**Kick-off: radio-controlled bait boat with four hoppers**

Carp anglers want ground bait laid on a spot far beyond casting range, often at night, without a rowing boat. We will build them a radio-controlled boat with four hoppers. Plan for 600 boats a year.

**Load.** 3.9 kg of wet ground bait in all, spread over the four hoppers. Each hopper is released on its own command, in any order, and must empty itself. The boat must not capsize with whatever bait is left aboard. If power fails, the hoppers stay shut. Refilling and closing is done by hand on the bank, without tools.

**On the water.**
- At least 1 m/s with all bait aboard, and 4.5 h of cruising on one charge, from a 12 V supply.
- At least 30 mm of freeboard, fully loaded.
- It stays afloat with its hull flooded.
- It works with our 433 MHz handset, a separate product, to 300 m.
- It lights its own way, and warns the angler when the battery runs low.

**On the bank.** No more than 10.5 kg ready to sail without bait. One person carries it in one hand, bait included. With hoppers shut and loose items taken off, it goes into a carry bag measuring 1,150 x 450 x 300 mm inside.

**Environment.** Fresh water, rain, weed, stray fishing line, wet bait on every surface, and being set down on gravel.

**Service.** Battery, fuse, motor, shaft seal, hopper releases and steering must be reachable with hand tools, without cutting or unbonding the boat.

Processes and suppliers are open.

## Design

**Where 3.9 kg of bait can sit**

Wet ground bait weighs about 1 kg per litre, so I need 3.9 litres in four portions that can leave in any order. The bag allows 450 mm of width. A twin hull is steady, but within that width each hull is narrow. A 3.2 kg battery in one of them, 130 mm off centre, heels the boat with 3.2 x 9.81 x 0.13 = 4.1 N m, so the battery would have to be split, or stand high between the hulls. I choose one hull, 380 mm over the flange and about 1,000 mm long.

Trapdoors in the bottom would put hinges and catches under water among weed, in the space the battery needs. So the boxes lie in wells in the deck and tip outward: two over the sides, 294 mm long, and two over the stern, 120 mm long. They are rated for 1.1 and 0.85 kg each. The worst lopsided load is a side and a stern box full on the same side, when the side box has tipped and its bait still sticks in it: 1.1 x 9.81 x 0.19 + 0.85 x 9.81 x 0.062 = 2.6 N m. The hull is therefore full aft, and the battery stands on its floor, its centre 100 mm above the boat's lowest point against about 205 mm for the bait.

**Throwing the bait out**

A full stern box, about 1.02 kg with its centre 75 mm from the hinge, needs 0.75 N m to start. A standard servo on the hinge gives 0.3 N m rated and 0.85 peak, so it would work near its peak at every drop. A spring stores the work instead, and the servo only lets go.

Each box has a double torsion spring of 1.5 mm stainless wire under its floor. Its loop bears on the well near the latch wall, far from the hinge. On a side box the two coils give about 0.64 N m; through the 60 mm loop that is 10.7 N, and at 90 mm from the hinge it makes 0.96 N m. The stern spring gives nearly the same. Lifting a full stern box over its hinge takes 1.02 x 9.81 x 0.054 = 0.54 J, and the spring holds about 0.8 J.

The box turns 98 degrees, so its floor passes upright and its weight keeps it open. The wall at the hinge leans at 60 degrees to the floor and becomes a chute that falls at 38 degrees. That chute has a low lip, which costs capacity for loose bait. Polyurethane foam wedges stop the box. For an empty box's 0.6 J over 4.4 mm, the peak is 2 x 0.6 / 0.0044 = 270 N. They sit beside the end walls, which are stiff there.

**Letting go, and clicking shut**

A 4 mm stainless pin bites 3 mm past the face of the box's latch wall. An empty side box pulls up on it with at most 0.96 / 0.084 = 11 N. The pin's top is bevelled, so a hand pushes the box down and it clicks in. A coil spring keeps the pin out with 5 N, rising to 9 N when drawn, so a dead battery leaves the boxes shut. A servo dowel on an 8 mm radius pulls the pin back 4.4 mm; 0.3 / 0.008 = 37.5 N is available for spring and friction. The dowel runs in a slot, so the pin can be pushed in while the servo stands still. A greased O-ring seals each pin.

**Shells for 600 boats**

Injection tools a metre long are hard to justify at 600 a year, and hand lay-up is slow. Hull and deck are vacuum-formed ABS, 2.2 and 2.4 mm, trimmed by router and bonded at the flange. Forming asks for leaning walls and rounded edges: the well walls lean at least 4 degrees, and the hinge pads are formed in. Box troughs are laser-cut ABS, hot-bent, with routed ends cemented on. Brackets are laser-cut and bent aluminium, most small round parts are turned, and the rod blocks are moulded acetal. Thin ABS holds no thread, so the hinges' deck leaves and the weed guard screw into brass blocks bonded behind it, tapped blind so that water cannot follow a screw.

**Drive, steering and weed**

At this length waves hold the hull to roughly 1.25 x √0.95 = 1.2 m/s, enough for the target. A 775-class brushed motor drives a 50 mm propeller directly. Its 0.08 N m at 5,000 rpm is 42 W; cruising on 2 A takes 24 W. The controller limits current to 11.3 A, or 0.18 N m. That puts 30 MPa of shear in the M4 thread root of the 4 mm shaft, and the Oldham coupling carries 0.7 N m.

The shaft runs in a grease-filled brass tube, with a ball bearing and lip seal inboard and a bronze bush aft. A PTFE washer takes the thrust ahead. At rated load and 1 m/s that cannot exceed 42 W / 1 m/s = 42 N, but the washer rubs fast and is a wearing part. On its 49 mm² and at 1.7 m/s, 42 N would make 1.5 MPa m/s, and plain PTFE bears less than 0.1 dry. Unless the true thrust and the cooling water prove far kinder, a ball thrust bearing must replace it before release. A slotted stainless guard with a sloping apron leads weed under the propeller, and the boat's stern rests on it ashore.

The rudder has 2,230 mm² of area. Even in a 3.5 m/s wash, its side force is about 0.5 x 1000 x 3.5² x 0.00223 = 14 N. A quarter of the blade lies ahead of the stock, so the force acts some 7 mm behind the axis and needs 0.1 N m; the servo gives 0.3 through equal 17 mm arms. The 6 mm stock sees 14 x 26 / 21 = 17 MPa.

**Current and water**

I take a sealed lead battery, 12 V 10 Ah. Lithium would save weight, but lead gives low ballast and charges simply. A 15 A fuse and the plug sit on its top, and the main switch cuts everything. One board carries radio, motor bridge and servo supply, sealed between case and cover by foam gaskets. Leads rise from drip loops into grommets in the cover. The lid squeezes its gasket from 4 to 2.9 mm under two knobs.

**Building it and getting back in**

Motor mount and stern tube are lined up on the floor plate at the bench. This unit goes into the hull and the tube is potted in the skeg; motor and shaft come out again without disturbing it. Rudder, guard, cradle and shelf follow. The loose deck gets its boxes, latches, lamps and side floats, then is bonded on. Board and battery go in last, through the 276 x 84 mm hatch. Latch servos, shelf, motor, bearing and seal come out the same way. A screw plug in the transom reaches the tiller and the rudder's seal.

**Check against the brief**

- Bait, 3.9 kg wet: not shown. 2 x (1.14 + 0.81) = 3.9 litres packed to the rim, with nothing to spare, and 0.85 kg in a stern box already needs 1.05 kg per litre. Packed bait must be weighed; if it is lighter, the boxes must be deeper. Loose boilies lie only to the chute lips, about 1.8 litres.
- Self-emptying, separate release: springs suffice on paper; sticky bait to be tested.
- No capsize: to be tested with the 2.6 N m case.
- Shut without power, closed by hand: met; 5 N of spring holds each pin 3 mm past the wall's face, and a hand shuts an empty box against some 11 N plus the push on the pin.
- 1 m/s laden: to be tested.
- 4.5 h: missed on paper. At 2 A it needs 9 Ah, and a 10 Ah lead battery gives only about 8.5 Ah at that current, a little over 4 h; to be tested. Before release a 12 V 12 Ah lithium iron phosphate battery must take its place, which at 2.25 A, with the 3 W spotlight lit, lasts about 12 / 2.25 = 5.3 h. It must be a slim pack, still to be sourced, that gives 15 A and is no bigger than the lead one, since the common 151 x 98 x 95 mm case does not pass the 84 mm hatch; it needs its own charger and takes away low ballast, so the heel under the 2.6 N m case has to be worked out with it. The model still has the lead battery.
- 12 V: met.
- Freeboard 30 mm: estimated at 40 mm at the transom, to be tested.
- Afloat when flooded: 5.2 litres of foam against a battery that weighs 2.1 kg under water, plus the other metal; to be tested.
- 300 m with the handset: 433 MHz whip on the deck, to be tested.
- Light and battery warning: spotlight and red lamp fitted; the warning threshold is to be tested with the lithium battery, whose voltage hardly falls until it is nearly empty, so the controller must also count the charge drawn, which isn't provided for yet.
- 10.5 kg: met on my 8.2 kg budget; foam and fittings may bring it to about 9.3 kg, to be weighed.
- One-hand carry: the strap rises to 33 mm over the lid in the middle, but to 25 at 40 mm to each side, snug for a glove; grip, balance, and the strength of strap and knobs with all bait aboard, to be tested.
- Bag: met at about 1,000 x 380 x 252 mm, aerial unscrewed.
- Rain, wet bait, weed, line and gravel: guard, seals and gaskets are fitted; leaks, fouling and the 2.2 mm bottom's wear on gravel to be tested.
- Service: everything named is reached through hatch or transom plug without cutting; room for hand and tool in the 84 mm hatch and the 47 mm plug hole is to be tested.

design.py (build123d, millimetres) builds the pieces and their assembly, and ends with product, the parts list, where each made piece names the folder of its shop programs. Its other words: bodies: what moves as one, the first standing still; joins: how the copies of a body hold; joints: a tree, each at 0 in the pose drawn; flexible: thin and springy; stops: copies that meet at the end of a range; loops: pins that close a linkage; followers: pushed along until they touch; springs: their two ends; cables: drawn only; order: each copy with the way it comes from, and how far; show: about six seconds of the product at work; yearly: how many are made in a year; spec: the ratings, loads, sizes and flows of such a product; drives: what moves each axis; tools: tool points with their payload; balances: it walks, flies, swims or balances. Part 1 of 4:

FILE: design.py
"""Radio-controlled bait boat with four tipping hoppers. x to port, y aft, z up."""

import functools
import math

from build123d import *


def sin(angle):
    return math.sin(math.radians(angle))


def cos(angle):
    return math.cos(math.radians(angle))


def tan(angle):
    return math.tan(math.radians(angle))


LOW = (Align.CENTER, Align.CENTER, Align.MIN)
HIGH = (Align.CENTER, Align.CENTER, Align.MAX)
SIDES = (1, -1)  # port, starboard

KEEL, DECK = 30, 155  # underside of the keel, top of the flange
STERN = 505
DECK_WALL, HULL_WALL, LID_WALL = 2.4, 2.2, 4
JOINT = DECK - DECK_WALL  # where the two flanges are bonded
SHEER = [(0, -503), (27, -474), (50, -445), (91, -380), (126, -315), (150, -255), (175, -150), (187, -20), (190, 110), (190, 250), (185, 520)]  # edge of the flange
HALF_BEAM, FLANGE, FLANGE_ROOT = 190, 13, 3
NOSE_R, QUARTER_R, BLEND_R = 16, 8, 12
TUMBLE = 34  # lean of the deck's sides from upright
TRUNK_H, SPINE_H, SPINE_END = 50, 51.5, -40  # the flat round the hatch, the raised strip ahead of it; heights are above the flange
# camber of the deck: y, half width and height at the shoulder, half width and height of the flat in the middle
CROWN = [(-506, 45, -5, 0, 3.5), (-416, 65, 9.5, 0, 22), (-326, 96, 16.5, 0, 35), (-236, 127, 21, 0, 43), (-146, 144, 25, 15, 48), (-56, 149, 31, 45, 49.9), (34, 150, 35, 58, TRUNK_H),
         *[(y, 150, 36, 60, TRUNK_H) for y in range(124, 600, 90)]]
SHOULDER_R, RIM_R, ROOT_R, BOW_ROOT_R = 9, 6.5, 4, 2
SPINE = [(12, -360), (28, -303), (43, -239), (53, -173), (60, -100), (63, -15)]  # edge of the raised strip
SPINE_TOP = [(-380, 28), (-345, 35), (-285, 42.5), (-217, 48.3), (-135, SPINE_H)]
BADGE_Y, BADGE_D, BADGE_H, BADGE_TILT = -384, 76, 29.5, 10.5  # round pad on the bow
DRAFT = 4
SILL_H, PAD_H, PAD_W, SIDE_PAD_L, STERN_PAD_L = 15, 19.5, 21, 58, 96
SIDE_FLOOR_H, SIDE_FLOOR_FALL, STERN_FLOOR_H, STERN_WELL_HALF = 18, 6, 11.5, 146
HATCH_Y, HATCH_L, HATCH_W, COAMING_H, COAMING_W = 139, 276, 84, 7, 6

# ---- Hull under water: full aft, where the stern boxes load it. With all its bait the boat has 40 of freeboard at the transom
BILGE = [(0, -335), (14, -313), (27, -289), (50, -241), (73, -189), (93, -140), (122, -57), (142, 45), (156, 160), (160, 290), (158, 520)]  # the sides, carried down to the keel's level
BOTTOM = [(-520, 104, 36), (-420, 62, 32), (-320, 30, 27), (-220, 6, 21), (-120, -10, 16), (-20, -15, 13.5), *[(y, -16, 11) for y in range(80, 600, 100)]]  # y, height of the vee over the keel, deadrise
TRANSOM_RAKE, CHINE_R, KEEL_R = 10, 9, 40
TUNNEL_START, TUNNEL_FULL, TUNNEL_H, TUNNEL_HALF, TUNNEL_LEAN = 288, 385, 36, 34, 25
SHAFT_SLOPE, SKEG_Y, SKEG_H, SKEG_HALF = 10, 360, 13, 7  # the shaft leaves the skeg at this place
PORT_Z, PORT_D, PORT_PITCH, PORT_NUT = 119, 47, 1.588, (54, 8)  # a PG36 plug in the transom opens the way to the rudder gear, and drains the hull

# ---- Hoppers
OPEN = 98  # from shut to tipped
HINGE_L, HINGE_W, HINGE_T, KNUCKLE_D, HINGE_PIN, HINGE_HOLES, HINGE_ROW = 44, 30, 2, 5, 2, 28, 9.5
HINGE_Z = DECK + PAD_H + KNUCKLE_D / 2
HINGE_IN = 29  # from the flange's edge
SIDE_X, SIDE_Y, SIDE_HINGES = HALF_BEAM - HINGE_IN, 140, (-80, 80)
STERN_X, STERN_Y = 62, STERN - HINGE_IN
SIDE_BOX_L, SIDE_BOX_REACH = 294, 84  # along the hinge; from the hinge to the latch wall
STERN_BOX_L, STERN_BOX_REACH = 120, 150
BOX_GAP = 6  # to the ends of the well
LATCH_H, LATCH_GAP, STERN_LATCH_X = 35, 10.5, 24
WELL_X, WELL_Y = SIDE_X - SIDE_BOX_REACH - LATCH_GAP, STERN_Y - STERN_BOX_REACH - LATCH_GAP  # the latch walls, at the height of the pins
BOX_T, BOX_DEPTH, BOX_FLOOR = 2.5, 50, KNUCKLE_D / 2  # the floor's underside lies on the hinge leaf
CHUTE_ANGLE, CHUTE_L, END_CORNER, END_R = 60, 26, 14, 2
CATCH_D, CATCH_UP, LINE_HOLE_D, LINE_HOLE_UP = 6, 10.5, 9, 36  # holes in the latch wall, from the floor
SIDE_ROD, STERN_ROD, ROD_D, ROD_L = 30, 49, 4, 74  # the spring rod, from the hinge
WIRE_D, COIL_D, COIL_TURNS, TAIL_L, TAIL_X, LOOP_X, LOOP_R = 1.5, 11, 10, 32, 30.5, 14.5, 3  # the wire bears 980 MPa with the box shut
SIDE_LOOP, STERN_LOOP, SPRING_PRELOAD = 60, 90, 10  # lengths; degrees left when the box is tipped
ROD_Z = BOX_FLOOR - (COIL_D + WIRE_D) / 2
SLEEVE_D, SLEEVE_L = 8, 19
BLOCK_X, BLOCK_W, BLOCK_L, BLOCK_EAR, BLOCK_R, BLOCK_H, BLOCK_HOLES = 36.5, 8, 26, 3, 5, 13, 18
# Wedges of microcellular polyurethane fill the corner between chute and deck. They take an empty box's 0.6 J over 4.4 of squeeze with 270 N, which is 95 MPa in a hinge leaf
BUMPER_SECTION = [(0, 0), (0, 7.2), (-4, 8.2), (-10, 6.2), (-10, 0)]  # along the chute toward its lip, and off it
BUMPER_L, BUMPER_IN, FORE_BUMPER = 16, 11, 5.5  # beside the box's ends, whose walls take the blow; the deck narrows along a side box, so its fore wedge lies back from the lip
BUTTON_D, BUTTON_H, BUTTON_AT = 11, 2, STERN_ROD + 17  # round pad under a stern box
BACKING_L, BACKING_W, BACKING_TAP = 36, 8, 5.5  # square bar; its threads are blind, so that no water follows a screw

# ---- Standard servo, 40 x 20 with ear holes on 49.5 x 10, and its aluminium arm
SERVO_L, SERVO_W, SERVO_UP, SERVO_DOWN, SERVO_AXIS = 40.4, 20, 10, 26.7, 10.1
SERVO_EARS, SERVO_EAR_T, SERVO_HOLES, SERVO_HORN, HORN_T, HORN_W, HORN_ARM = 54.5, 2.5, (49.5, 10), 20, 5, 7, 17
SERVO_MID = SERVO_AXIS - SERVO_L / 2
SERVO_GAP, CLINCH_D, PILOT = SERVO_L + 0.4, 4.2, 2.3  # its window; holes for M3 clinch nuts and for 2.9 tapping screws
SHEET = 2  # all aluminium brackets; they are bent to one thickness inside

# ---- Latches
GUIDE_D, GUIDE_HEAD, GUIDE_FLATS, GUIDE_COLLAR, GUIDE_THREAD, GUIDE_BORE, GUIDE_DEEP, GUIDE_END = 13, 7, 11, 3, 10, 6.8, 11.6, 13.6
PIN_D, PIN_TIP, PIN_LAND, BEVEL, PIN_BUSH_L, STROKE = 4, LATCH_GAP + 3, 0.5, 30, 3.5, 4.6  # the bevel leans so far from the box's travel
PIN_BUSH_TIGHT, PIN_BUSH_PLAY = 0.08, 0.15
PISTON_D, PISTON_L, PISTON_X = GUIDE_BORE - 0.2, 4, GUIDE_HEAD - PIN_BUSH_L  # at rest its front lies on the bush
GROOVE_D, GROOVE_W = 5, 1.5  # squeezes an O-ring 5 x 1 by 10%; ring, bore and pin are greased with silicone
STEM_D, TAIL_D, PIN_TAIL, SLOT_W, SLOT_L = 5.2, 4.5, 22.5, 2.8, 7  # the stem carries the spring, and its shoulder ends the stroke
LATCH_SPRING = dict(wire=0.6, outer=6.6, active_coils=6, free_length=17)  # 5 N with the pin out, 9 N with it drawn
SPRING_ROOM = GUIDE_DEEP + PISTON_X - PISTON_L
DOG_D, DOG_L, DOG_TOP, DOG_ARM, HORN_THROW = 2, 10, 2, 8, 32  # a dowel in the servo's arm pulls in the tail's slot; the arm stands square at mid-stroke
LATCH_SERVO_X, LATCH_SERVO_Y, HORN_TOP = -21.5, 7.8, -3.5
SLOT_END = LATCH_SERVO_X + DOG_ARM * sin(HORN_THROW / 2) - DOG_D / 2
LATCH_BLOCK_L, LATCH_BLOCK_W, LATCH_BLOCK_T, LATCH_BLOCK_END = 40, 16, 6.5, 9  # bonded behind the wall; guide and bracket are screwed to it
BRACKET_TAB, BRACKET_STEM, BRACKET_SHOULDER, BRACKET_SCREWS, BRACKET_SCREW_Z = 10, 24.8, -5.5, 15, 3.5

# ---- Hatch and deck fittings
GASKET_T, GASKET_SEAT = 4, 2.9  # soft closed-cell foam, free and under the lid
LID_Z = DECK + TRUNK_H + GASKET_SEAT
LID_L, LID_W, LID_FLANGE_L, LID_FLANGE_W, LID_H, LID_CAMBER = 304, 116, 340, 121, 15.5, 3.5
KNOB_Y, KNOB_D, KNOB_FOOT, KNOB_H, KNOB_STUD = 161, 17, 15, 11, 10
SPIGOT_D, SPIGOT_H, SPIGOT_TAP, SPIGOT_FLANGE = 8, DECK_WALL + GASKET_SEAT, 7.2, (20, 5.5)  # the knobs clamp the lid on these
CHANNEL_W, CHANNEL_H, CHANNEL_L = 60, 18, 264
HANDLE_SCREWS, HANDLE_W, HANDLE_RISE, CAP_L, CAP_W, CAP_H, CAP_START = (89, 117), 25, 19, 50, 30, 12.5, 78
# Each tongue of the strap slides on its post, so the hand pulls the strap up from 10 over the lid to 33 in the middle, and to 25 at 40 to each side
HANDLE_SLIDE, TONGUE_W, TONGUE_T, TONGUE_END, CAP_POST_D = 8, 14, 3, 106, 7
CAP_PLUG_D, CAP_PLUG_T, STRAP_SEAM = 9.5, 1.5, 66  # discs cover the caps' screws; a seam crosses the strap near each cap
SWITCH_AT, LAMP_AT, SWITCH_TILT = (43, -55), (-43, -55), 13
SPOT_Y, SPOT_PIVOT, SPOT_PLATE, SPOT_SCREWS, SPOT_LEAD = -132, 5, (58, 46, 2.5), ((-11, 34), (11, 34)), 17
AERIAL_X, AERIAL_ROW, AERIAL_L = -73, CROWN[9], 304

# ---- Drive line, as runs along the shaft from the skeg
SHAFT_D, TUBE_D, TUBE_BORE, TUBE_IN, TUBE_OUT = 4, 10, 8, -59, 34
BUSH_D, BUSH_L, BUSH_FLANGE, BUSH_SEAT = 8.4, 10, 1.5, 10.5  # at the aft end, in the tube's grease
BUSH_TIGHT, BUSH_PLAY, SOLDER_GAP = 0.04, 0.07, 0.05
HEAD_D, HEAD_IN, HEAD_BORE, NECK_THREAD, NECK_L = 17, -82, 7, 14, 9  # the tube's head holds the ball bearing and the seal; its neck is clamped in the mount's steady
SPIGOT_BORE, NECK_SPIGOT, NECK_RELIEF, HEAD_NUT = 15, 1.8, 1.5, 5  # a plain spigot centres the head in the steady's reamed bore
BEARING_D, BEARING_W, BEARING_TIGHT, LIP_D, LIP_W, SHIM_T = 13, 5, 0.015, 11, 6, 0.5  # a 624 bearing; a shaft seal 4 x 11 x 6
BEARING_SEAT, LIP_SEAT = HEAD_IN + BEARING_W, HEAD_IN + BEARING_W + 0.5 + LIP_W
OILER_RUN, OILER_LEAN, OILER_D, OILER_BORE, OILER_FOOT, OILER_L, OILER_THREAD = -63.5, 20, 6, 3, 5, 69, 5  # its mouth lies above the water, and points at the hatch; the thread's end stops its foot clear of the shaft
RESIN_START, WASHER_T, THIN_NUT, END_PLAY = 312, 0.8, 2, 0.1
PROP_D, PROP_PITCH, PROP_HUB, PROP_THREAD = 50, 42, 17, 12
THRUST_RUN = TUBE_OUT + BUSH_FLANGE + END_PLAY
PROP_RUN = THRUST_RUN + 2 * WASHER_T + THIN_NUT
# An Oldham coupling takes 1 of offset and 3 degrees; the mount's two bends, each within 1 degree, give it 0.9 and 2 at worst
COUPLING_D, COUPLING_L, HUB_L, TENON_W, TENON_H, DISC_PLAY = 16, 18, 5, 7, 2, 0.2
COUPLING_RUN = HEAD_IN - SHIM_T - COUPLING_L
SET_SCREWS, FLAT = (HUB_L / 2, COUPLING_L - HUB_L / 2), 0.5  # from the coupling's forward end; depth of the flats under them
SHAFT_IN, SHAFT_OUT, SHAFT_THREAD, SHAFT_FLAT_L = -89, PROP_RUN + PROP_THREAD - 1, 14, 4
MOTOR_RUN, MOTOR_D, MOTOR_L, MOTOR_BOSS, MOTOR_SCREWS, MOTOR_SHAFT, MOTOR_TABS = -111, 42, 66, 17.5, 29, 5, 15  # face of the 775 class
STEADY_RUN, MOUNT_W, MOUNT_TOP, STEADY_W = TUBE_IN + SHEET, 44, 15, 22
MOUNT_BORES = {MOTOR_RUN + SHEET: MOTOR_BOSS + 0.2, STEADY_RUN: SPIGOT_BORE}
MOUNT_SCREWS = [(x, y) for x in (-16, 16) for y in (260, 280)]
GUARD_Y, GUARD_L, GUARD_T, GUARD_HALF, GUARD_FOOT, GUARD_EDGE, GUARD_SCREW_X, APRON_L, APRON_ANGLE = 407, 52, 1.5, 22, 53, 70, 63, 46, 35

# ---- Steering
RUDDER_Y, STOCK_D, RUDDER_THROW = 452, 6, 35
ROOF = KEEL + TUNNEL_H
RUDDER_FLANGE_D, RUDDER_FLATS, RUDDER_FLANGE_T, RUDDER_THREAD, RUDDER_THREAD_L, RUDDER_TUBE_D, RUDDER_SEAL = 20, 17, 2.5, 12, 11, 10, (7.7, 1.4)
RUDDER_PAD, RUDDER_WASHER = (44, 36, 2.5), (12, 6.4, 1.6)  # the pad doubles the hull round the tube
BLADE_T, BLADE_TOP, BLADE_SPAN, BLADE_LEAD, BLADE_TRAIL, BLADE_LAP = 1.5, ROOF - RUDDER_FLANGE_T - 0.3, 52, 12, 36, 34
TILLER_T, TILLER_HUB, PUSHROD_D, PUSHROD_R, LOCK_NUT, STEER_X, STEER_Y = 6, 16, 3, 4.5, 4, SERVO_MID, 258

# ---- Equipment
FLOOR_T, FLOOR_END, FLOOR_HALF = 8, 286, 50
FLOOR = KEEL + HULL_WALL + FLOOR_T
BATTERY_Y, BATTERY, BATTERY_TABS = 81, (65, 151, 111), (22, 60)  # 12 V 10 Ah sealed lead, 6.3 mm tabs
TERMINAL_OUT, TERMINAL_UP = 8, 10.5  # where the lead leaves a flag terminal
FUSE_HOLDER, FUSE_Y, BATTERY_PLUG_Y, SLING_RISE, SLING_GRIP = (13, 28, 24), 30, -62, 30, 80  # on the battery's top
CRADLE_PLAY, CRADLE_H, CRADLE_TAB, CRADLE_END, STRAP_W, STRAP_T, PAD_STRIP = 0.5, 22, 24, 44, 25, 1.2, 15
CRADLE_SCREWS = [(x, BATTERY_Y + y) for x in (-42, 42) for y in (-20, 20)]
SHELF_Z, SHELF_HALF, SHELF_FRONT, SHELF_BACK, SHELF_ARCH = 115, 40, 160, 277, (52, 60, 8)  # it passes the hatch
SHELF_ROWS, SHELF_TOE, SHELF_WINDOW = (177, 265), 6, (54, 64, 6)
SHELF_SCREWS = [(x, y) for x in (-33.5, 33.5) for y in SHELF_ROWS]
TILLER_Z = SHELF_Z + SERVO_HORN - HORN_T
RUDDER_TOP = TILLER_Z - RUDDER_WASHER[2] - 0.1  # top of the tube, 15 over the laden waterline
# The board lies face down between its case and a cover over its sockets. Two soft foam gaskets, which 65 N squeeze down to their spacers, seal it all round
CASE_Y, CASE_W, CASE_R, CASE_H, CASE_WALL, CASE_RIM_T, CASE_DRAFT = 203, 71.5, 15, 14, 1.6, 1.7, 3
CASE_GASKET_T, CASE_SEAT, CASE_GASKET_W, SPACER_D = 3, 2, 5, 5
COVER_W, COVER_R, COVER_H = 69.5, 14.5, 43  # at its top
GROMMET_UP, GROMMET_HOLE, GROMMET_D, GROMMET_BORE, GROMMET_LIP, GROMMET_SKIN, GROMMET_PIERCED = 26, 20, 25, 15, 2, 0.8, 11  # the leads leave sideways, and hang down outside
BOARD_W, BOARD_R, BOARD_T, POST_H = 80, 4, 1.6, 15
BOARD_HOLES = [(x, y) for x in (-34.5, 34.5) for y in (-34.5, 34.5)]
RIM_Z = SHELF_Z + POST_H + CASE_RIM_T
BOARD_BACK = RIM_Z + CASE_SEAT + BOARD_T
COVER_Z = BOARD_BACK + CASE_SEAT
# Sockets: x (forward), y (to starboard) and turn on the board. No two of the power plugs are alike
POWER_SOCKETS = {"battery": (30, 14.5, 0), "switch": (30, -1.5, 0), "motor": (11.4, 30, 90)}  # a soldered pigtail, XT30 male, XT30 female
POWER_PINS = {"battery": (7.8, 2.15), "switch": (5, 1.8), "motor": (5, 1.8)}  # pitch and holes
SERVO_SOCKETS = {"port": (-24, -2.5, 0), "starboard": (-24, 8.5, 0), "port stern": (-31, -2.5, 0), "starboard stern": (-31, 8.5, 0), "rudder": (-31, 19.5, 0)}  # JST XH
LAMP_SOCKETS = {"spotlight": (-31, -20.7, 0), "red lamp": (-31, -12.2, 0)}  # JST XH
RADIO_SOCKET, RADIO_PINS, SMB_D = (-23.3, 20.5, 0), (5.08, 1.7), 3.7  # SMB
POWER_WIRE, SIGNAL_LEAD, COAX = 2.6, 2.4, 1.8
SIDE_FOAM, SIDE_FOAM_X, SIDE_FOAM_Y, BOW_FOAM, BOW_FOAM_Y = (58, 104, 90), 107, (-83, 83), (110, 120, 96), -68
NOSE_FOAM, NOSE_FOAM_Z = (140, 130, 95), 80  # together the floats carry the flooded boat


# ======== Shells. Each form is given with an inset: 0 is the outside, one wall is the face on the tool.
def inset_edge(points, by, z):
    """The plan curve through points, moved inboard, at height z."""
    line = Edge.make_spline([Vector(x, y) for x, y in points])
    spots = [k / 24 for k in range(25)]
    return Edge.make_spline([line @ s + (line % s).rotate(Axis.Z, 90) * by + Vector(0, 0, z) for s in spots], parameters=spots)


def flank(low, high):
    """The solid inboard of the ruled face between two port-side curves, with its mirror image."""
    rims = [Wire([e, *Wire.make_polygon([e @ 1, (-150, (e @ 1).Y, (e @ 1).Z), (-150, (e @ 0).Y, (e @ 0).Z), e @ 0], close=False).edges()]) for e in (low, high)]
    with BuildPart() as form:
        add(Solid.make_loft(rims, ruled=True))
        split(bisect_by=Plane.YZ, keep=Keep.TOP)
        mirror(about=Plane.YZ)
    return form.part


def slab(curves, far):
    """The solid between the surface lofted through curves and the level far."""
    return Solid.make_loft([Wire([e, *Wire.make_polygon([e @ 1, ((e @ 1).X, (e @ 1).Y, far), ((e @ 0).X, (e @ 0).Y, far), e @ 0], close=False).edges()]) for e in curves])


def ridges(part, least=20, side=1):
    """The outside edges of a solid where its faces turn by more than this angle; with side -1, the inside ones."""
    faces, found = {}, []
    for face in part.faces():
        for edge in face.edges():
            faces.setdefault(edge, []).append(face)
    for edge, pair in faces.items():
        if len(pair) == 2:
            a, b = (f.normal_at(edge @ 0.5) for f in pair)
            if a.get_angle(b) > least and side * a.cross(b).dot(edge % 0.5) > 0:
                found.append(edge)
    return ShapeList(found)


def leaning(point, outward, lean):
    """The plane of a wall through point, facing outward and leaning back by lean."""
    return Plane(point, z_dir=Vector(outward) * cos(lean) + Vector(0, 0, sin(lean)))


def mound(length, width, corner, height, lean, edge, inset):
    """A drafted boss with rounded top edges; its top, length by width, lies on z = 0."""
    with BuildPart() as boss:
        for z in (-inset, -height):
            out = -z * tan(lean) - inset / cos(lean)
            with BuildSketch(Plane.XY.offset(z)):
                RectangleRounded(length + 2 * out, width + 2 * out, corner + out)
        loft(ruled=True)
        fillet(boss.edges().group_by(Axis.Z)[-1], edge - inset)
    return boss.part


def camber(row, x):
    """Height and slope of the deck at x in one row of CROWN."""
    _, half, shoulder, flat, middle = row
    out, span = max(abs(x) - flat, 0), half - flat
    bent = min(out, 1.15 * span)
    slope = 2 * (middle - shoulder) * bent / span**2
    return DECK + middle - slope * (out - bent / 2), slope


def well(plane, profile, radii, half, lean, inset):
    """Room of a well: its section on plane, between two leaning ends half to each side at the sill's height."""
    with BuildPart() as room:
        with BuildSketch(plane) as section:
            Polygon(*profile, align=None)
            if inset:
                offset(amount=inset, kind=Kind.INTERSECTION)
            for corner, radius in zip(profile[1:], radii):  # a negative radius is a crest
                fillet(section.vertices().sort_by_distance(corner)[0], abs(radius + inset))
        extrude(amount=half + 60, both=True)
        for s in SIDES:
            split(bisect_by=leaning(plane.from_local_coords((0, DECK + SILL_H, s * half)), plane.z_dir * -s, lean).offset(-inset), keep=Keep.TOP)
        box = room.part.bounding_box()
        fillet([e for e in ridges(room.part) if abs(plane.to_local_coords(e @ 0.5).Z) > half / 2 and (e @ 0.5).Z < box.max.Z - 0.1
                and plane.to_local_coords(e @ 0.5).X < profile[-1][0] - 0.1], ROOT_R + inset)
    return room.part


def side_well(inset):
    wall = lambda h: (WELL_X + (LATCH_H - h) * tan(DRAFT), DECK + h)
    foot, sill = SIDE_X - 22, SIDE_X - 15
    low = SIDE_FLOOR_H - (foot - wall(SIDE_FLOOR_H)[0]) * tan(SIDE_FLOOR_FALL)
    profile = [wall(80), wall(SIDE_FLOOR_H), (foot, DECK + low), (sill, DECK + SILL_H), (230, DECK + SILL_H), (230, DECK + 80)]
    return well(Plane.XZ.offset(-SIDE_Y), profile, (5, 4, -10), SIDE_BOX_L / 2 + BOX_GAP - 1, DRAFT, inset)


def stern_step(inset):
    """All that is taken away behind the bridge, down to the rims of the stern well."""
    wall = lambda h: (WELL_Y + (LATCH_H - h) * tan(DRAFT), DECK + h)
    return well(Plane.YZ, [wall(80), wall(PAD_H), (560, DECK + PAD_H), (560, DECK + 80)], (7,), 230, DRAFT, inset)


def stern_well(inset):
    """A shallow tray that drains over the transom."""
    front, lean = WELL_Y + 15, 35
    profile = [(front - 12 * tan(lean), DECK + STERN_FLOOR_H + 12), (front, DECK + STERN_FLOOR_H), (560, DECK + STERN_FLOOR_H), (560, DECK + STERN_FLOOR_H + 12)]
    return well(Plane.YZ, profile, (5,), STERN_WELL_HALF, lean, inset)


def spine(inset):
    """The raised strip of the foredeck."""
    lean, foot = 35, DECK + 24
    with BuildPart() as strip:
        for z in (foot, DECK + SPINE_H + 1):
            by = (z - DECK - SPINE_H) * tan(lean)
            with BuildSketch(Plane.XY.offset(z)):
                with BuildLine():
                    edge = inset_edge(SPINE, by + inset / cos(lean), 0)
                    add(edge)
                    Line(edge @ 1, (0, (edge @ 1).Y))
                    Line(edge @ 0, (0, (edge @ 0).Y))
                    mirror(about=Plane.YZ)
                make_face()
        loft(ruled=True)
        with BuildSketch(Plane.YZ):
            with BuildLine():
                top = Spline([(y, DECK + h - inset) for y, h in SPINE_TOP], tangents=[(1, 0.22), (1, 0)])
                end, back = SPINE_END - inset * tan(30), (top @ 1).Y - foot + 2
                Polyline(top @ 1, (end, (top @ 1).Y), (end + back * tan(30), foot - 2), ((top @ 0).X, foot - 2), top @ 0)
            make_face()
        extrude(amount=100, both=True, mode=Mode.INTERSECT)
        fillet([e for e in ridges(strip.part) if (e @ 0.5).Z > foot + 1 and (e @ 0.5).Y > SPINE[1][1] and e.bounding_box().max.Z > DECK + TRUNK_H - 3], RIM_R - inset)
    return strip.part


def badge(inset):
    """The round pad on the bow; its top lies on z = 0."""
    lean, deep = 35, 13
    with BuildPart() as pad:
        with Locations((0, 0, -inset)):
            Cone(BADGE_D / 2 + deep * tan(lean) - inset / cos(lean), BADGE_D / 2 + inset * tan(lean) - inset / cos(lean), deep - inset, align=HIGH)
        fillet(pad.edges().group_by(Axis.Z)[-1], RIM_R - inset)
    return pad.part


def hinge_places():
    """The axis of each hopper hinge: x along the pin, y toward the box's latch wall when shut, z up."""
    side = [Location((s * SIDE_X, SIDE_Y + y, HINGE_Z), (0, 0, s * 90)) for s in SIDES for y in SIDE_HINGES]
    return side + [Location((s * STERN_X, STERN_Y, HINGE_Z), (0, 0, 180)) for s in SIDES]


@functools.cache
def deck_form(inset):
    bottom = JOINT - 5
    side = lambda z: FLANGE + (z - DECK) * tan(TUMBLE) + inset / cos(TUMBLE)
    roof = []
    for row in CROWN:
        spots = [(x, *camber(row, x)) for x in range(-200, 201, 20)]
        roof.append(Edge.make_spline([Vector(x, row[0], z - inset * math.hypot(1, slope)) for x, z, slope in spots], parameters=[x + 200 for x, _, _ in spots]))
    with BuildPart() as form:
        add(flank(*(inset_edge(SHEER, side(z), z) for z in (bottom, DECK + 60))))
        split(bisect_by=leaning((0, STERN - FLANGE, DECK), (0, 1, 0), TUMBLE).offset(-inset), keep=Keep.BOTTOM)
        fillet([e for e in ridges(form.part) if e.bounding_box().size.Z > 30], BLEND_R - inset)
        add(slab(roof, DECK + 90), mode=Mode.SUBTRACT)
        above = lambda: [e for e in ridges(form.part) if (e @ 0.5).Z > bottom + 1]
        fillet(above(), SHOULDER_R - inset)
        add([side_well(inset), side_well(inset).mirror(Plane.YZ), stern_step(inset)], mode=Mode.SUBTRACT)
        fillet(above(), RIM_R - inset)
        add(stern_well(inset), mode=Mode.SUBTRACT)
        fillet(above(), RIM_R - 0.2 - inset)
        add(spine(inset))
        with Locations(Location((0, BADGE_Y, DECK + BADGE_H), (BADGE_TILT, 0, 0))):
            add(badge(inset))
        with Locations((0, HATCH_Y, DECK + TRUNK_H + COAMING_H)):
            add(mound(HATCH_W + 2 * COAMING_W, HATCH_L + 2 * COAMING_W, 12, COAMING_H + 3.5, 30, RIM_R, inset))
        for place, length in zip(hinge_places(), [SIDE_PAD_L] * 4 + [STERN_PAD_L] * 2):
            with Locations(place * Pos(0, PAD_W / 2 + 0.5, -KNUCKLE_D / 2)):
                add(mound(length, PAD_W, 8, 13, 30, RIM_R, inset))
        fillet([e for e in ridges(form.part, 3, -1) if (e @ 0.5).Y < SPINE[-1][1]], BOW_ROOT_R + inset)
        fillet([e for e in ridges(form.part, 3, -1) if abs((e @ 0.5).X) > SIDE_X - 2 * PAD_W or (e @ 0.5).Y > STERN_Y - 2 * PAD_W], ROOT_R + inset)
        with BuildSketch(Plane.XY.offset(DECK - inset)):
            add(sheet_outline(9))
        extrude(amount=-10)
        fillet(form.faces().filter_by(Plane.XY).sort_by(Axis.Z)[1].inner_wires()[0].edges(), ROOT_R + inset)
    return form.part


def on_shaft(run):
    """A place on the propeller shaft, run mm aft of the skeg; z points aft along the shaft and y down."""
    return Location((0, SKEG_Y, KEEL + SKEG_H), (-90 - SHAFT_SLOPE, 0, 0)) * Pos(0, 0, run)


def tunnel(inset):
    """Room of the propeller tunnel."""
    ramp = TUNNEL_H / (TUNNEL_FULL - TUNNEL_START)
    profile = [(TUNNEL_START - 20 / ramp, KEEL - 20), (TUNNEL_FULL, KEEL + TUNNEL_H), (560, KEEL + TUNNEL_H), (560, KEEL - 20)]
    with BuildPart() as room:
        with BuildSketch(Plane.YZ) as section:
            Polygon(*profile, align=None)
            if inset:
                offset(amount=inset, kind=Kind.INTERSECTION)
            fillet(section.vertices().sort_by_distance(profile[1])[0], 80 + inset)
        extrude(amount=100, both=True)
        for s in SIDES:
            split(bisect_by=leaning((s * TUNNEL_HALF, 0, KEEL + TUNNEL_H), (s, 0, 0), TUNNEL_LEAN).offset(inset), keep=Keep.BOTTOM)
        fillet([e for e in ridges(room.part) if abs((e @ 0.5).X) > 10 and (e @ 0.5).Z > KEEL - 15 and (e @ 0.5).Y < 550], 10 + inset)
    return room.part


def skeg(inset):
    """The fin in the tunnel; its aft face stands square to the shaft."""
    lean, high = 27, TUNNEL_H - 4
    with BuildPart() as fin:
        with Locations((0, TUNNEL_START - 20, KEEL + inset)):
            Box(2 * TUNNEL_HALF, SKEG_Y - TUNNEL_START + 40, high, align=(Align.CENTER, Align.MIN, Align.MIN))
        for point, outward, angle in (((SKEG_HALF, 0, KEEL), (1, 0, 0), lean), ((-SKEG_HALF, 0, KEEL), (-1, 0, 0), lean), (on_shaft(0).position, (0, 1, 0), SHAFT_SLOPE)):
            split(bisect_by=leaning(point, outward, -angle).offset(-inset), keep=Keep.BOTTOM)
        fillet([e for e in ridges(fin.part) if (e @ 0.5).Z < KEEL + high - 1 and (e @ 0.5).Y > TUNNEL_START], RIM_R - inset)
    return fin.part


@functools.cache
def hull_form(inset):
    top, low = inset_edge(SHEER, FLANGE, JOINT - HULL_WALL), inset_edge(BILGE, 0, KEEL)
    spots, rails = [k / 24 for k in range(25)], ([], [])
    for s in spots:
        a, b = top.geom_adaptor().Value(s), low.geom_adaptor().Value(s)
        a, b = Vector(a), Vector(b)
        for rail, edge, point, z in zip(rails, (low, top), (b, a), (KEEL - 10, JOINT + 5)):
            inward = (a - b).cross(Vector(edge.geom_adaptor().DN(s, 1))).normalized()
            point += inward * inset
            rail.append(point + (a - b) * ((z - point.Z) / (a - b).Z))
    vees = []
    for y, vee, deadrise in BOTTOM:
        across = (-200, -120, -60, -30, -12, 0, 12, 30, 60, 120, 200)
        height = lambda x: KEEL + vee + tan(deadrise) * (math.hypot(x, 20) - 20) + inset * math.hypot(1, tan(deadrise) * x / math.hypot(x, 20))
        vees.append(Edge.make_spline([Vector(x, y, height(x)) for x in across], parameters=[x + 200 for x in across]))
    with BuildPart() as form:
        add(flank(*(Edge.make_spline(rail, parameters=spots) for rail in rails)))
        split(bisect_by=leaning((0, STERN - FLANGE, JOINT - HULL_WALL), (0, 1, 0), -TRANSOM_RAKE).offset(-inset), keep=Keep.BOTTOM)
        fillet([e for e in ridges(form.part) if e.bounding_box().size.Z > 30], BLEND_R - inset)
        add(slab(vees, KEEL - 60), mode=Mode.SUBTRACT)
        split(bisect_by=Plane.XY.offset(KEEL + inset), keep=Keep.TOP)
        below = lambda least: [e for e in ridges(form.part, least) if (e @ 0.5).Z < JOINT - 1]
        fillet([e for e in below(2) if e.bounding_box().max.Z < KEEL + inset + 0.1 and e.geom_type != GeomType.LINE and (e @ 0.5).Y < TUNNEL_FULL], KEEL_R - inset)
        fillet(below(30), CHINE_R - inset)
        add(tunnel(inset), mode=Mode.SUBTRACT)
        fillet(below(10), RIM_R - inset)
        add(skeg(inset))
        with BuildSketch(Plane.XY.offset(JOINT - HULL_WALL + inset)):
            add(sheet_outline())
        extrude(amount=10)
        fillet(form.faces().filter_by(Plane.XY).sort_by(Axis.Z)[-2].inner_wires()[0].edges(), FLANGE_ROOT + inset)
    return form.part


def sheet_outline(margin=7):
    """The base of the forming tools: a margin round the flange, which is routed off."""
    side = [(x + margin, min(y, STERN + 4)) for x, y in SHEER]
    with BuildSketch() as outline:
        Polygon(*side, *[(-x, y) for x, y in side[::-1]], align=None)
    return outline.sketch


def flange_outline():
    with BuildSketch() as outline:
        with BuildLine():
            side = Spline(SHEER)
            Line(side @ 1, (0, (side @ 1).Y))
            mirror(about=Plane.YZ)
        make_face()
        with Locations((0, STERN)):
            Rectangle(3 * HALF_BEAM, 50, align=(Align.CENTER, Align.MIN), mode=Mode.SUBTRACT)
        fillet(outline.vertices().sort_by(Axis.Y)[0], NOSE_R)
        fillet(outline.vertices().group_by(Axis.Y)[-1], QUARTER_R)
    return outline.sketch


def hatch_outline():
    with BuildSketch() as outline:
        with Locations((0, HATCH_Y)):
            RectangleRounded(HATCH_W, HATCH_L, 6)
    return outline.sketch


def latch_places():
    """Port, starboard, port stern, starboard stern: on the wall's face, x along the pin."""
    spots = [(WELL_X, SIDE_Y, 0), (-WELL_X, SIDE_Y, 180), (STERN_LATCH_X, WELL_Y, 90), (-STERN_LATCH_X, WELL_Y, 90)]
    return [Location((x, y, DECK + LATCH_H), (0, 0, turn)) * Rot(0, -DRAFT, 0) for x, y, turn in spots]


def aerial_place():
    z, slope = camber(AERIAL_ROW, AERIAL_X)
    return Location((AERIAL_X, AERIAL_ROW[0], z), (0, -math.degrees(math.atan(slope)), 0))


def on_trunk(x, y):
    return Pos(x, y, DECK + (SPINE_H if y < SPINE_END else TRUNK_H))


def deck_holes():
    """Place on the outer face (z points out) and diameter of each drilled hole."""
    holes = [(h * Pos(s * HINGE_HOLES / 2, HINGE_ROW, -KNUCKLE_D / 2), 4) for h in hinge_places() for s in SIDES]
    holes += [(place * Rot(0, 90, 0), GUIDE_THREAD + 0.2) for place in latch_places()]
    holes += [(on_trunk(0, HATCH_Y + s * KNOB_Y), SPIGOT_D + 0.1) for s in SIDES] + [(on_trunk(*SWITCH_AT), 12.2), (on_trunk(*LAMP_AT), 12.2)]
    return holes + [(on_trunk(x, SPOT_Y + y), 3.4) for x, y in SPOT_SCREWS] + [(on_trunk(0, SPOT_Y + SPOT_LEAD), 2.5), (aerial_place(), 6.5)]


def port_place():
    """On the transom; z points out."""
    return Location((0, STERN - FLANGE - (JOINT - HULL_WALL - PORT_Z) * tan(TRANSOM_RAKE), PORT_Z), (-90 - TRANSOM_RAKE, 0, 0))


def guard_places():
    return [Location((s * GUARD_SCREW_X, GUARD_Y + t * HINGE_HOLES / 2, KEEL), (180, 0, 0)) for s in SIDES for t in SIDES]


def hull_holes():
    holes = [(on_shaft(0), TUBE_D + 0.2), (Location((0, RUDDER_Y, ROOF), (180, 0, 0)), RUDDER_THREAD + 0.2), (port_place(), PORT_D + 0.5)]
    return holes + [(place, 3.4) for place in guard_places()]


def make_deck():
    with BuildPart() as deck:
        with BuildSketch(Plane.XY.offset(JOINT)):
            add(flange_outline())
        extrude(amount=2 * TRUNK_H)
        add(deck_form(0), mode=Mode.INTERSECT)
        add(deck_form(DECK_WALL), mode=Mode.SUBTRACT)
        with BuildSketch(Plane.XY.offset(DECK + TRUNK_H)):
            add(hatch_outline())
        extrude(amount=20, mode=Mode.SUBTRACT)
        add([place * Solid.make_cylinder(d / 2, 2 * DECK_WALL, Plane.XY.offset(-1.5 * DECK_WALL)) for place, d in deck_holes()], mode=Mode.SUBTRACT)
    return deck.part


def make_hull():
    with BuildPart() as hull:
        with BuildSketch(Plane.XY.offset(JOINT)):
            add(flange_outline())
        extrude(amount=-JOINT)
        add(hull_form(0), mode=Mode.INTERSECT)
        add(hull_form(HULL_WALL), mode=Mode.SUBTRACT)
        add([place * Solid.make_cylinder(d / 2, 2 * HULL_WALL, Plane.XY.offset(-1.5 * HULL_WALL)) for place, d in hull_holes()], mode=Mode.SUBTRACT)
    return hull.part


# ======== Hatch. The lid's origin is the middle of its flange's underside.
def lid_form(inset):
    radius = (LID_W / 2) ** 2 / (2 * LID_CAMBER)
    with BuildPart() as form:
        add(Pos(0, 0, LID_H + 10) * mound(LID_W - 2 * (LID_H + 10 - LID_WALL) * tan(6), LID_L - 2 * (LID_H + 10 - LID_WALL) * tan(6), 5, LID_H + 12, 6, 5, inset))
        with Locations(Location((0, 0, LID_H - radius), (90, 0, 0))):
            Cylinder(radius - inset, LID_FLANGE_L, mode=Mode.INTERSECT)
        fillet([e for e in ridges(form.part) if (e @ 0.5).Z > 1], 5 - inset)
    return form.part


def lid_outline():
    with BuildSketch() as outline:
        RectangleRounded(LID_FLANGE_W, LID_FLANGE_L, 6)
    return outline.sketch


def make_lid():
    with BuildPart() as lid:
        add(lid_form(0))
        split(bisect_by=Plane.XY.offset(1), keep=Keep.TOP)
        with BuildSketch():
            add(lid_outline())
        extrude(amount=LID_WALL)
        add(lid_form(LID_WALL), mode=Mode.SUBTRACT)
        with Locations(*[(0, s * y) for s in SIDES for y in (KNOB_Y, *HANDLE_SCREWS)]):
            Hole(4.5 / 2)
    return lid.part


def make_hatch_gasket():
    with BuildPart() as gasket:
        with BuildSketch():
            RectangleRounded(LID_FLANGE_W - 1, LID_FLANGE_L, 6)
            RectangleRounded(HATCH_W + 2 * COAMING_W + 11, HATCH_L + 2 * COAMING_W + 11, 17, mode=Mode.SUBTRACT)
            with GridLocations(0, 2 * KNOB_Y, 1, 2):
                Circle(SPIGOT_D / 2, mode=Mode.SUBTRACT)
        extrude(amount=GASKET_T)
    return gasket.part


def make_handle_channel():
    """Spreads the handle's pull under the lid, and keeps the lid flat on its gasket. The top of its web lies on z = 0."""
    half = CHANNEL_W / 2
    with BuildPart() as channel:
        with BuildSketch(Plane.XZ):
            add(folded([(half, -CHANNEL_H), (half, 0), (-half, 0), (-half, -CHANNEL_H)], SHEET))
        extrude(amount=CHANNEL_L / 2, both=True)
        with Locations(*[(0, s * y) for s in SIDES for y in HANDLE_SCREWS]):
            Hole(4.5 / 2)
    return channel.part


def blind_thread(d, pitch, deep):
    """Room of a tapped hole below z = 0; the drill goes 1.5 pitches further than the tap."""
    core, drilled = (d - pitch) / 2, deep + 1.5 * pitch
    return turned([(0, 0), (d / 2, 0), (d / 2, -deep), (core, -deep), (core, -drilled), (0, -drilled - core / tan(59))])


def make_knob_socket():
    """Its flange lies under the deck, at z = 0."""
    flange, thick, spigot = SPIGOT_FLANGE[0] / 2, SPIGOT_FLANGE[1], SPIGOT_D / 2
    with BuildPart() as socket:
        add(turned([(0, -thick), (flange - 0.4, -thick), (flange, 0.4 - thick), (flange, 0), (spigot, 0), (spigot, SPIGOT_H - 0.3), (spigot - 0.3, SPIGOT_H), (0, SPIGOT_H)]))
        with Locations((0, 0, SPIGOT_H)):
            add(blind_thread(4, 0.7, SPIGOT_TAP), mode=Mode.SUBTRACT)
    return socket.part


def make_backing_block():
    with BuildPart() as backing:
        Box(BACKING_L, BACKING_W, BACKING_W, align=HIGH)
        with GridLocations(HINGE_HOLES, 0, 2, 1):
            add(blind_thread(3, 0.5, BACKING_TAP), mode=Mode.SUBTRACT)
    return backing.part


# ======== Hoppers, drawn shut. The origin is on the hinge axis: x along it, y toward the latch wall, z up.
def folded(points, thickness):
    """Section of a sheet whose underside follows points, with its metal on the left; bends have one thickness of inside radius."""
    corners = [Vector(p) for p in points]
    ways = [(b - a).normalized() for a, b in zip(corners, corners[1:])]
    lefts = [w.rotate(Axis.Z, 90) for w in ways]
    across = [lefts[0], *((a + b) / (1 + a.dot(b)) for a, b in zip(lefts, lefts[1:])), lefts[-1]]
    inner = [c + n * thickness for c, n in zip(corners, across)]
    with BuildSketch() as section:
        add(Face(Wire.make_polygon([*corners, *inner[::-1]])))
        for k in range(1, len(corners) - 1):
            tight, wide = (inner[k], corners[k]) if ways[k - 1].cross(ways[k]).Z > 0 else (corners[k], inner[k])
            fillet(section.vertices().sort_by_distance(tight)[0], thickness)
            fillet(section.vertices().sort_by_distance(wide)[0], 2 * thickness)
    return section.sketch


def trough_line(reach):
    """Lip of the chute, its root, the foot of the latch wall and its rim."""
    return [(-CHUTE_L * cos(CHUTE_ANGLE), BOX_FLOOR + CHUTE_L * sin(CHUTE_ANGLE)), (0, BOX_FLOOR), (reach, BOX_FLOOR), (reach, BOX_FLOOR + BOX_DEPTH)]


def floor_holes(hinges, rod):
    hinge = [(x + s * HINGE_HOLES / 2, HINGE_ROW, 4) for x in hinges for s in SIDES]
    return hinge + [(s * BLOCK_X, rod + t * BLOCK_HOLES / 2, 3.4) for s in SIDES for t in SIDES]


SIDE_TROUGH = SIDE_BOX_L, SIDE_BOX_REACH, floor_holes(SIDE_HINGES, SIDE_ROD), [(0, CATCH_UP, CATCH_D), (0, LINE_HOLE_UP, LINE_HOLE_D)]
STERN_TROUGH = STERN_BOX_L, STERN_BOX_REACH, floor_holes([0], STERN_ROD), [(s * (STERN_X - STERN_LATCH_X), CATCH_UP, CATCH_D) for s in (-1, 0, 1)]


def trough(length, reach, in_floor, in_wall):
    with BuildPart() as box:
        with BuildSketch(Plane.YZ):
            add(folded(trough_line(reach), BOX_T))
        extrude(amount=length / 2 - BOX_T, both=True)
        for plane, holes in ((Plane.XY.offset(BOX_FLOOR), in_floor), (Plane.XZ.offset(-reach).shift_origin((0, reach, BOX_FLOOR)), in_wall)):
            with BuildSketch(plane):
                for x, y, d in holes:
                    with Locations((x, y)):
                        Circle(d / 2)
            extrude(amount=BOX_T, mode=Mode.SUBTRACT)
    return box.part


def box_end(reach, hand):
    """Lies flat, its outer face up: x is the box's y, or with hand -1 runs against it; y is the box's z."""
    line = [(hand * y, z) for y, z in [*trough_line(reach), (END_CORNER, BOX_FLOOR + BOX_DEPTH)]]
    with BuildPart() as end:
        with BuildSketch() as outline:
            Polygon(*line[::hand], align=None)
            fillet([outline.vertices().sort_by_distance(p)[0] for p in line[1:3]], 2 * BOX_T)
        extrude(amount=BOX_T)
        fillet(end.edges().group_by(Axis.Z)[-1], END_R)
    return end.part


def make_side_trough():
    return trough(*SIDE_TROUGH)


def make_stern_trough():
    return trough(*STERN_TROUGH)


def make_side_box_right_end():
    return box_end(SIDE_BOX_REACH, 1)


def make_side_box_left_end():
    return box_end(SIDE_BOX_REACH, -1)


def make_stern_box_right_end():
    return box_end(STERN_BOX_REACH, 1)


def make_stern_box_left_end():
    return box_end(STERN_BOX_REACH, -1)


def well_floor(side, out):
    """Height of a well's floor over the hinge axis, out mm from the hinge."""
    h = SIDE_FLOOR_H - (SIDE_X - out - WELL_X - (LATCH_H - SIDE_FLOOR_H) * tan(DRAFT)) * tan(SIDE_FLOOR_FALL) if side else STERN_FLOOR_H
    return DECK + h - HINGE_Z


def loop_spread(side, tipped=OPEN):
    """Angle from a spring's tails to its loop, when the loop rests on the floor of the well."""
    rod, length = (SIDE_ROD, SIDE_LOOP) if side else (STERN_ROD, STERN_LOOP)
    low, high = -20, tipped + 80
    for _ in range(30):
        spread = (low + high) / 2
        tip = (Vector(rod, ROD_Z) + Vector(length, -COIL_D / 2).rotate(Axis.Z, -spread)).rotate(Axis.Z, tipped)
        low, high = (spread, high) if tip.Y - WIRE_D / 2 > well_floor(side, tip.X) else (low, spread)
    return round(spread, 1)


def torsion_spring(length, spread):
    """Double torsion spring about x, its tails along +y. Shutting the box winds it tighter."""
    r, wound = COIL_D / 2, 360 * COIL_TURNS + 180 - spread
    steps = round(wound / 30)
    coil = [Vector(TAIL_X - (TAIL_X - LOOP_X) * k / steps, -r * sin(wound * k / steps), r * cos(wound * k / steps)) for k in range(steps + 1)]
    way, inward = Vector(0, cos(spread), -sin(spread)), Vector(-1, 0, 0)
    knee = coil[-1] + way * (length - LOOP_R)
    with BuildPart() as spring:
        with BuildLine() as wire:
            Line(coil[0] + Vector(0, TAIL_L, 0), coil[0])
            Spline(coil, tangents=[(0, -1, 0), way], tangent_scalars=(1, 1))
            Line(coil[-1], knee)
            bend = TangentArc(knee, knee + (way + inward) * LOOP_R, tangent=way)
            Line(bend @ 1, bend @ 1 + inward * (LOOP_X - LOOP_R))
        with BuildSketch(Plane(coil[0] + Vector(0, TAIL_L, 0), z_dir=(0, -1, 0))):
            Circle(WIRE_D / 2)
        sweep(path=wire.wire(), is_frenet=True)
        mirror(about=Plane.YZ)
    return spring.part


def make_side_spring():
    return torsion_spring(SIDE_LOOP, loop_spread(True))


def make_stern_spring():
    return torsion_spring(STERN_LOOP, loop_spread(False))


def ring(outer, bore, length, lead=0):
    """A plain sleeve on z = 0, with its outer edges chamfered."""
    with BuildPart() as sleeve:
        Cylinder(outer / 2, length, align=LOW)
        if lead:
            chamfer(sleeve.edges().filter_by(GeomType.CIRCLE), lead)
        if bore:
            Hole(bore / 2)
    return sleeve.part


def make_spring_rod():
    return ring(ROD_D, 0, ROD_L)


def make_spring_sleeve():
    return ring(SLEEVE_D, ROD_D + 0.1, SLEEVE_L, 0.4)


def rod_block_form():
    """A saddle with two ears on z = 0. Draft 1.5 degrees."""
    with BuildPart() as block:
        with BuildSketch(Plane.YZ) as section:
            with BuildLine():
                crown = ThreePointArc((BLOCK_R * cos(3), BLOCK_H - BLOCK_R * (1 - sin(3))), (0, BLOCK_H), (-BLOCK_R * cos(3), BLOCK_H - BLOCK_R * (1 - sin(3))))
                Polyline(crown @ 1, (-BLOCK_R - 0.3, BLOCK_EAR), (-BLOCK_L, BLOCK_EAR), (-BLOCK_L, 0), (BLOCK_L, 0), (BLOCK_L, BLOCK_EAR), (BLOCK_R + 0.3, BLOCK_EAR), crown @ 0)
            make_face()
            fillet(section.vertices().sort_by_distance((0, BLOCK_EAR))[:2], 0.8)
        extrude(amount=BLOCK_W, both=True)
        with BuildSketch():
            RectangleRounded(BLOCK_W, BLOCK_L, 2.5)
        extrude(amount=BLOCK_H + 1, taper=1.5, mode=Mode.INTERSECT)
    return block.part


def make_rod_block():
    """The seat for the rod opens toward the floor and toward -x."""
    rod, seat = BOX_FLOOR - ROD_Z, ROD_D / 2 + 0.1
    with BuildPart() as block:
        add(rod_block_form())
        with BuildSketch(Plane.YZ.offset(-BLOCK_W)):
            with BuildLine():
                top = ThreePointArc((seat, rod), (0, rod + seat), (-seat, rod))
                Polyline(top @ 1, (-seat - 0.15, 0), (seat + 0.15, 0), top @ 0)
            make_face()
        room = extrude(amount=2 * BLOCK_W, mode=Mode.PRIVATE)
        add(room.split(leaning((ROD_L / 2 - BLOCK_X + 0.4, 0, 0), (1, 0, 0), 1.5), Keep.BOTTOM), mode=Mode.SUBTRACT)
        with GridLocations(0, BLOCK_HOLES, 1, 2):
            Hole(3.3 / 2)
    return block.part

def hinge_leaf(up, knuckles):
    """One leaf of the butt hinge, shut: up is 1 for the leaf on the box, -1 for the leaf on the deck."""
    pitch = HINGE_L / 5
    with BuildPart() as leaf:
        with BuildSketch(Plane.XY.offset(up * KNUCKLE_D / 2)) as plate:
            Rectangle(HINGE_L, HINGE_W / 2, align=(Align.CENTER, Align.MIN))
            fillet(plate.vertices().group_by(Axis.Y)[-1], 1)
        extrude(amount=-up * HINGE_T)
        with Locations(*[Location((k * pitch, 0, 0), (0, 90, 0)) for k in range(-2, 3) if k not in knuckles]):
            Cylinder(KNUCKLE_D / 2 + 0.2, pitch + 0.1, mode=Mode.SUBTRACT)
        with Locations(*[Location((k * pitch, 0, 0), (0, 90, 0)) for k in knuckles]):
            Cylinder(KNUCKLE_D / 2, pitch - 0.1)
        Cylinder(HINGE_PIN / 2 + 0.03 * (up > 0), HINGE_L, rotation=(0, 90, 0), mode=Mode.SUBTRACT if up > 0 else Mode.ADD)
        with Locations(*[Location((s * HINGE_HOLES / 2, HINGE_ROW, up * (KNUCKLE_D / 2 - HINGE_T)), (90 + up * 90, 0, 0)) for s in SIDES]):
            CounterSinkHole(1.7, 6.72 / 2, HINGE_T + 1, 90)
    return leaf.part


def make_hinge_deck_leaf():
    return hinge_leaf(-1, (-2, 0, 2))


def make_hinge_box_leaf():
    return hinge_leaf(1, (-1, 1))


def turned(outline, axis=Axis.Z):
    """A solid of revolution from (radius, height) corners, about z or about x."""
    with BuildPart() as piece:
        with BuildSketch(Plane.XZ):
            Polygon(*(outline if axis == Axis.Z else [(h, r) for r, h in outline]), align=None)
        revolve(axis=axis)
    return piece.part


def dome(d, high):
    radius = (d**2 / 4 + high**2) / (2 * high)
    with BuildPart() as cap:
        with Locations((0, 0, high - radius)):
            Sphere(radius)
        split(bisect_by=Plane.XY, keep=Keep.TOP)
    return cap.part


def make_bumper():
    with BuildPart() as bumper:
        with BuildSketch(Plane.YZ):
            Polygon(*BUMPER_SECTION, align=None)
        extrude(amount=BUMPER_L / 2, both=True)
    return bumper.part


def make_floor_button():
    return dome(BUTTON_D, BUTTON_H)


# ======== Latches. The origin is on the wall's face, x along the pin.
def make_latch_guide():
    head, thread, bore, hole = GUIDE_D / 2, GUIDE_THREAD / 2, GUIDE_BORE / 2, TAIL_D / 2 + 0.05
    with BuildPart() as guide:  # M10x1, with a relief under the head; it is round inside, and may stop at any angle
        add(turned([(bore + 0.3, GUIDE_HEAD), (head - 0.5, GUIDE_HEAD), (head, GUIDE_HEAD - 0.5), (head, 0), (thread - 0.7, 0), (thread - 0.7, -2), (thread, -2), (thread, 0.7 - GUIDE_END),
                    (thread - 0.7, -GUIDE_END), (hole, -GUIDE_END), (hole, -GUIDE_DEEP), (bore, -GUIDE_DEEP), (bore, GUIDE_HEAD - 0.3)], Axis.X))
        with Locations(*[(GUIDE_COLLAR, s * (GUIDE_FLATS + GUIDE_D) / 2) for s in SIDES]):  # flats for a spanner
            Box(GUIDE_HEAD, GUIDE_D, GUIDE_D, align=(Align.MIN, Align.CENTER, Align.CENTER), mode=Mode.SUBTRACT)
    return guide.part


def make_latch_bush():
    """Pressed into the guide's mouth, it bears the pin close to its tip."""
    return ring(GUIDE_BORE + PIN_BUSH_TIGHT, PIN_D + PIN_BUSH_PLAY, PIN_BUSH_L, 0.3)


def make_latch_pin():
    pin, piston, groove, stem, tail = PIN_D / 2, PISTON_D / 2, GROOVE_D / 2, STEM_D / 2, TAIL_D / 2
    back, land, shoulder = PISTON_X - PISTON_L, (PISTON_L - GROOVE_W) / 2, STROKE - GUIDE_DEEP
    with BuildPart() as latch:
        add(turned([(0, PIN_TIP), (pin, PIN_TIP), (pin, PISTON_X), (piston, PISTON_X), (piston, PISTON_X - land), (groove, PISTON_X - land), (groove, back + land), (piston, back + land),
                    (piston, back), (stem, back), (stem, shoulder), (tail, shoulder), (tail, 0.3 - PIN_TAIL), (tail - 0.3, -PIN_TAIL), (0, -PIN_TAIL)], Axis.X))
        split(bisect_by=leaning((PIN_TIP, 0, PIN_LAND - pin), (1, 0, 0), BEVEL), keep=Keep.BOTTOM)  # the box slides down this bevel and clicks in
        with BuildSketch():  # the dog keeps the bevel up, and has room here while the box pushes the pin in
            with Locations((SLOT_END + SLOT_L / 2, 0)):
                SlotOverall(SLOT_L, SLOT_W)
        extrude(amount=TAIL_D, both=True, mode=Mode.SUBTRACT)
    return latch.part


def make_latch_spring():
    return ring(LATCH_SPRING["outer"], LATCH_SPRING["outer"] - 2 * LATCH_SPRING["wire"], SPRING_ROOM)


def servo_holes():
    return [(SERVO_MID + s * SERVO_HOLES[0] / 2, t * SERVO_HOLES[1] / 2) for s in SIDES for t in SIDES]


EARS_Z, BRACKET_X, BRACKET_OFFSET = HORN_TOP - SERVO_HORN, -DECK_WALL - LATCH_BLOCK_T, LATCH_SERVO_Y - SERVO_MID
BRACKET_LINE = [(LATCH_SERVO_X - SERVO_W / 2, EARS_Z + SERVO_EAR_T), (BRACKET_X, EARS_Z + SERVO_EAR_T), (BRACKET_X, LATCH_BLOCK_W / 2)]
BRACKET_NUTS = [(LATCH_SERVO_X + y, x - SERVO_MID, EARS_Z + SERVO_EAR_T + SHEET) for x, y in servo_holes()]
LATCH_BLOCK_TAPS = [(0, 0, GUIDE_THREAD, 1), *[(s * BRACKET_SCREWS / 2 - BRACKET_OFFSET, BRACKET_SCREW_Z, 3, 0.5) for s in SIDES]]  # y, z, thread, pitch


def make_latch_block():
    """About its mid-plane and the guide's axis. Turned round, it fits the other hand."""
    with BuildPart() as block:
        with BuildSketch(Plane.YZ):
            with Locations((LATCH_BLOCK_END, 0)):
                Rectangle(LATCH_BLOCK_L, LATCH_BLOCK_W, align=(Align.MAX, Align.CENTER))
            for y, z, d, _ in LATCH_BLOCK_TAPS:
                with Locations((y, z)):
                    Circle(d / 2, mode=Mode.SUBTRACT)
        extrude(amount=LATCH_BLOCK_T / 2, both=True)
    return block.part


def make_latch_bracket():
    """Centred on its servo, it fits either hand. Its two screws face the hatch; without them it drops 5 and is free."""
    with BuildPart() as bracket:
        with BuildSketch(Plane.XZ):
            add(folded(BRACKET_LINE, SHEET))
        extrude(amount=SERVO_GAP / 2 + BRACKET_TAB, both=True)
        with Locations((0, 0, EARS_Z + SERVO_EAR_T + 3 * SHEET)):
            Box(4 * SERVO_W, SERVO_GAP, 10, align=HIGH, mode=Mode.SUBTRACT)
        with BuildSketch(Plane.YZ):
            with Locations(*[(s * (BRACKET_STEM + SERVO_L) / 2, BRACKET_SHOULDER) for s in SIDES]):
                RectangleRounded(SERVO_L, 2 * LATCH_BLOCK_W, 2, align=(Align.CENTER, Align.MIN))
            with Locations(*[(s * BRACKET_SCREWS / 2, BRACKET_SCREW_Z) for s in SIDES]):
                Circle(3.2 / 2)
        extrude(amount=BRACKET_X - SHEET, mode=Mode.SUBTRACT)
        with Locations(*BRACKET_NUTS):
            Hole(CLINCH_D / 2, SHEET)
    return bracket.part


# ======== Drive line. Round pieces stand on z, which is laid along the shaft.
OILER = Location((0, 0, OILER_RUN), (90 + OILER_LEAN, 0, 0))  # z runs up the pipe


def make_stern_tube():
    tube, seat, bore, deep = TUBE_D / 2, BUSH_D / 2, TUBE_BORE / 2, BUSH_SEAT
    return turned([(bore, TUBE_IN), (tube - 0.3, TUBE_IN), (tube, TUBE_IN + 0.3), (tube, TUBE_OUT - 0.3), (tube - 0.3, TUBE_OUT), (seat, TUBE_OUT), (seat, TUBE_OUT - deep), (bore, TUBE_OUT - deep)])


def make_tube_head():
    """Soldered on the tube. Bearing and seal are drawn out forward, through the motor's pilot hole."""
    body, neck, socket, race, lip, bore, end = HEAD_D / 2, NECK_THREAD / 2, (TUBE_D + SOLDER_GAP) / 2, (BEARING_D - BEARING_TIGHT) / 2, LIP_D / 2, HEAD_BORE / 2, TUBE_IN + NECK_L
    spigot, step, run = SPIGOT_BORE / 2 - 0.015, TUBE_IN + NECK_SPIGOT, TUBE_IN + NECK_SPIGOT + NECK_RELIEF
    with BuildPart() as head:  # M14x1 on the neck, with a relief; M6 for the oiler
        add(turned([(race + 0.3, HEAD_IN), (body - 0.4, HEAD_IN), (body, HEAD_IN + 0.4), (body, TUBE_IN), (spigot, TUBE_IN), (spigot, step - 0.3), (spigot - 0.3, step),
                    (neck - 0.7, step), (neck - 0.7, run), (neck, run), (neck, end - 0.7),
                    (neck - 0.7, end), (socket + 0.3, end), (socket, end - 0.3), (socket, TUBE_IN), (bore, TUBE_IN), (bore, LIP_SEAT), (lip, LIP_SEAT), (lip, BEARING_SEAT + 0.3),
                    (lip + 0.3, BEARING_SEAT), (race, BEARING_SEAT), (race, HEAD_IN + 0.3)]))
        with Locations(OILER):
            Cylinder(OILER_D / 2, HEAD_D, align=LOW, mode=Mode.SUBTRACT)
    return head.part


def make_oiler_pipe():
    return ring(OILER_D, OILER_BORE, OILER_L, 0.5)  # M6 at its foot


def make_shaft_bush():
    seat, bore = (BUSH_D + BUSH_TIGHT) / 2, (SHAFT_D + BUSH_PLAY) / 2
    return turned([(bore, BUSH_FLANGE), (TUBE_D / 2, BUSH_FLANGE), (TUBE_D / 2, 0), (seat, 0), (seat, 0.4 - BUSH_L), (seat - 0.3, -BUSH_L), (bore + 0.5, -BUSH_L), (bore, 0.5 - BUSH_L)])


def make_tube_resin():
    """Fills the hollow of the skeg round the tube, in the boat's frame."""
    with BuildPart() as resin:
        add(skeg(HULL_WALL))
        add(tunnel(HULL_WALL), mode=Mode.INTERSECT)
        split(bisect_by=Plane.XZ.offset(-RESIN_START), keep=Keep.BOTTOM)
        with Locations(on_shaft(0)):
            Hole(TUBE_D / 2, -TUBE_IN)
    return resin.part
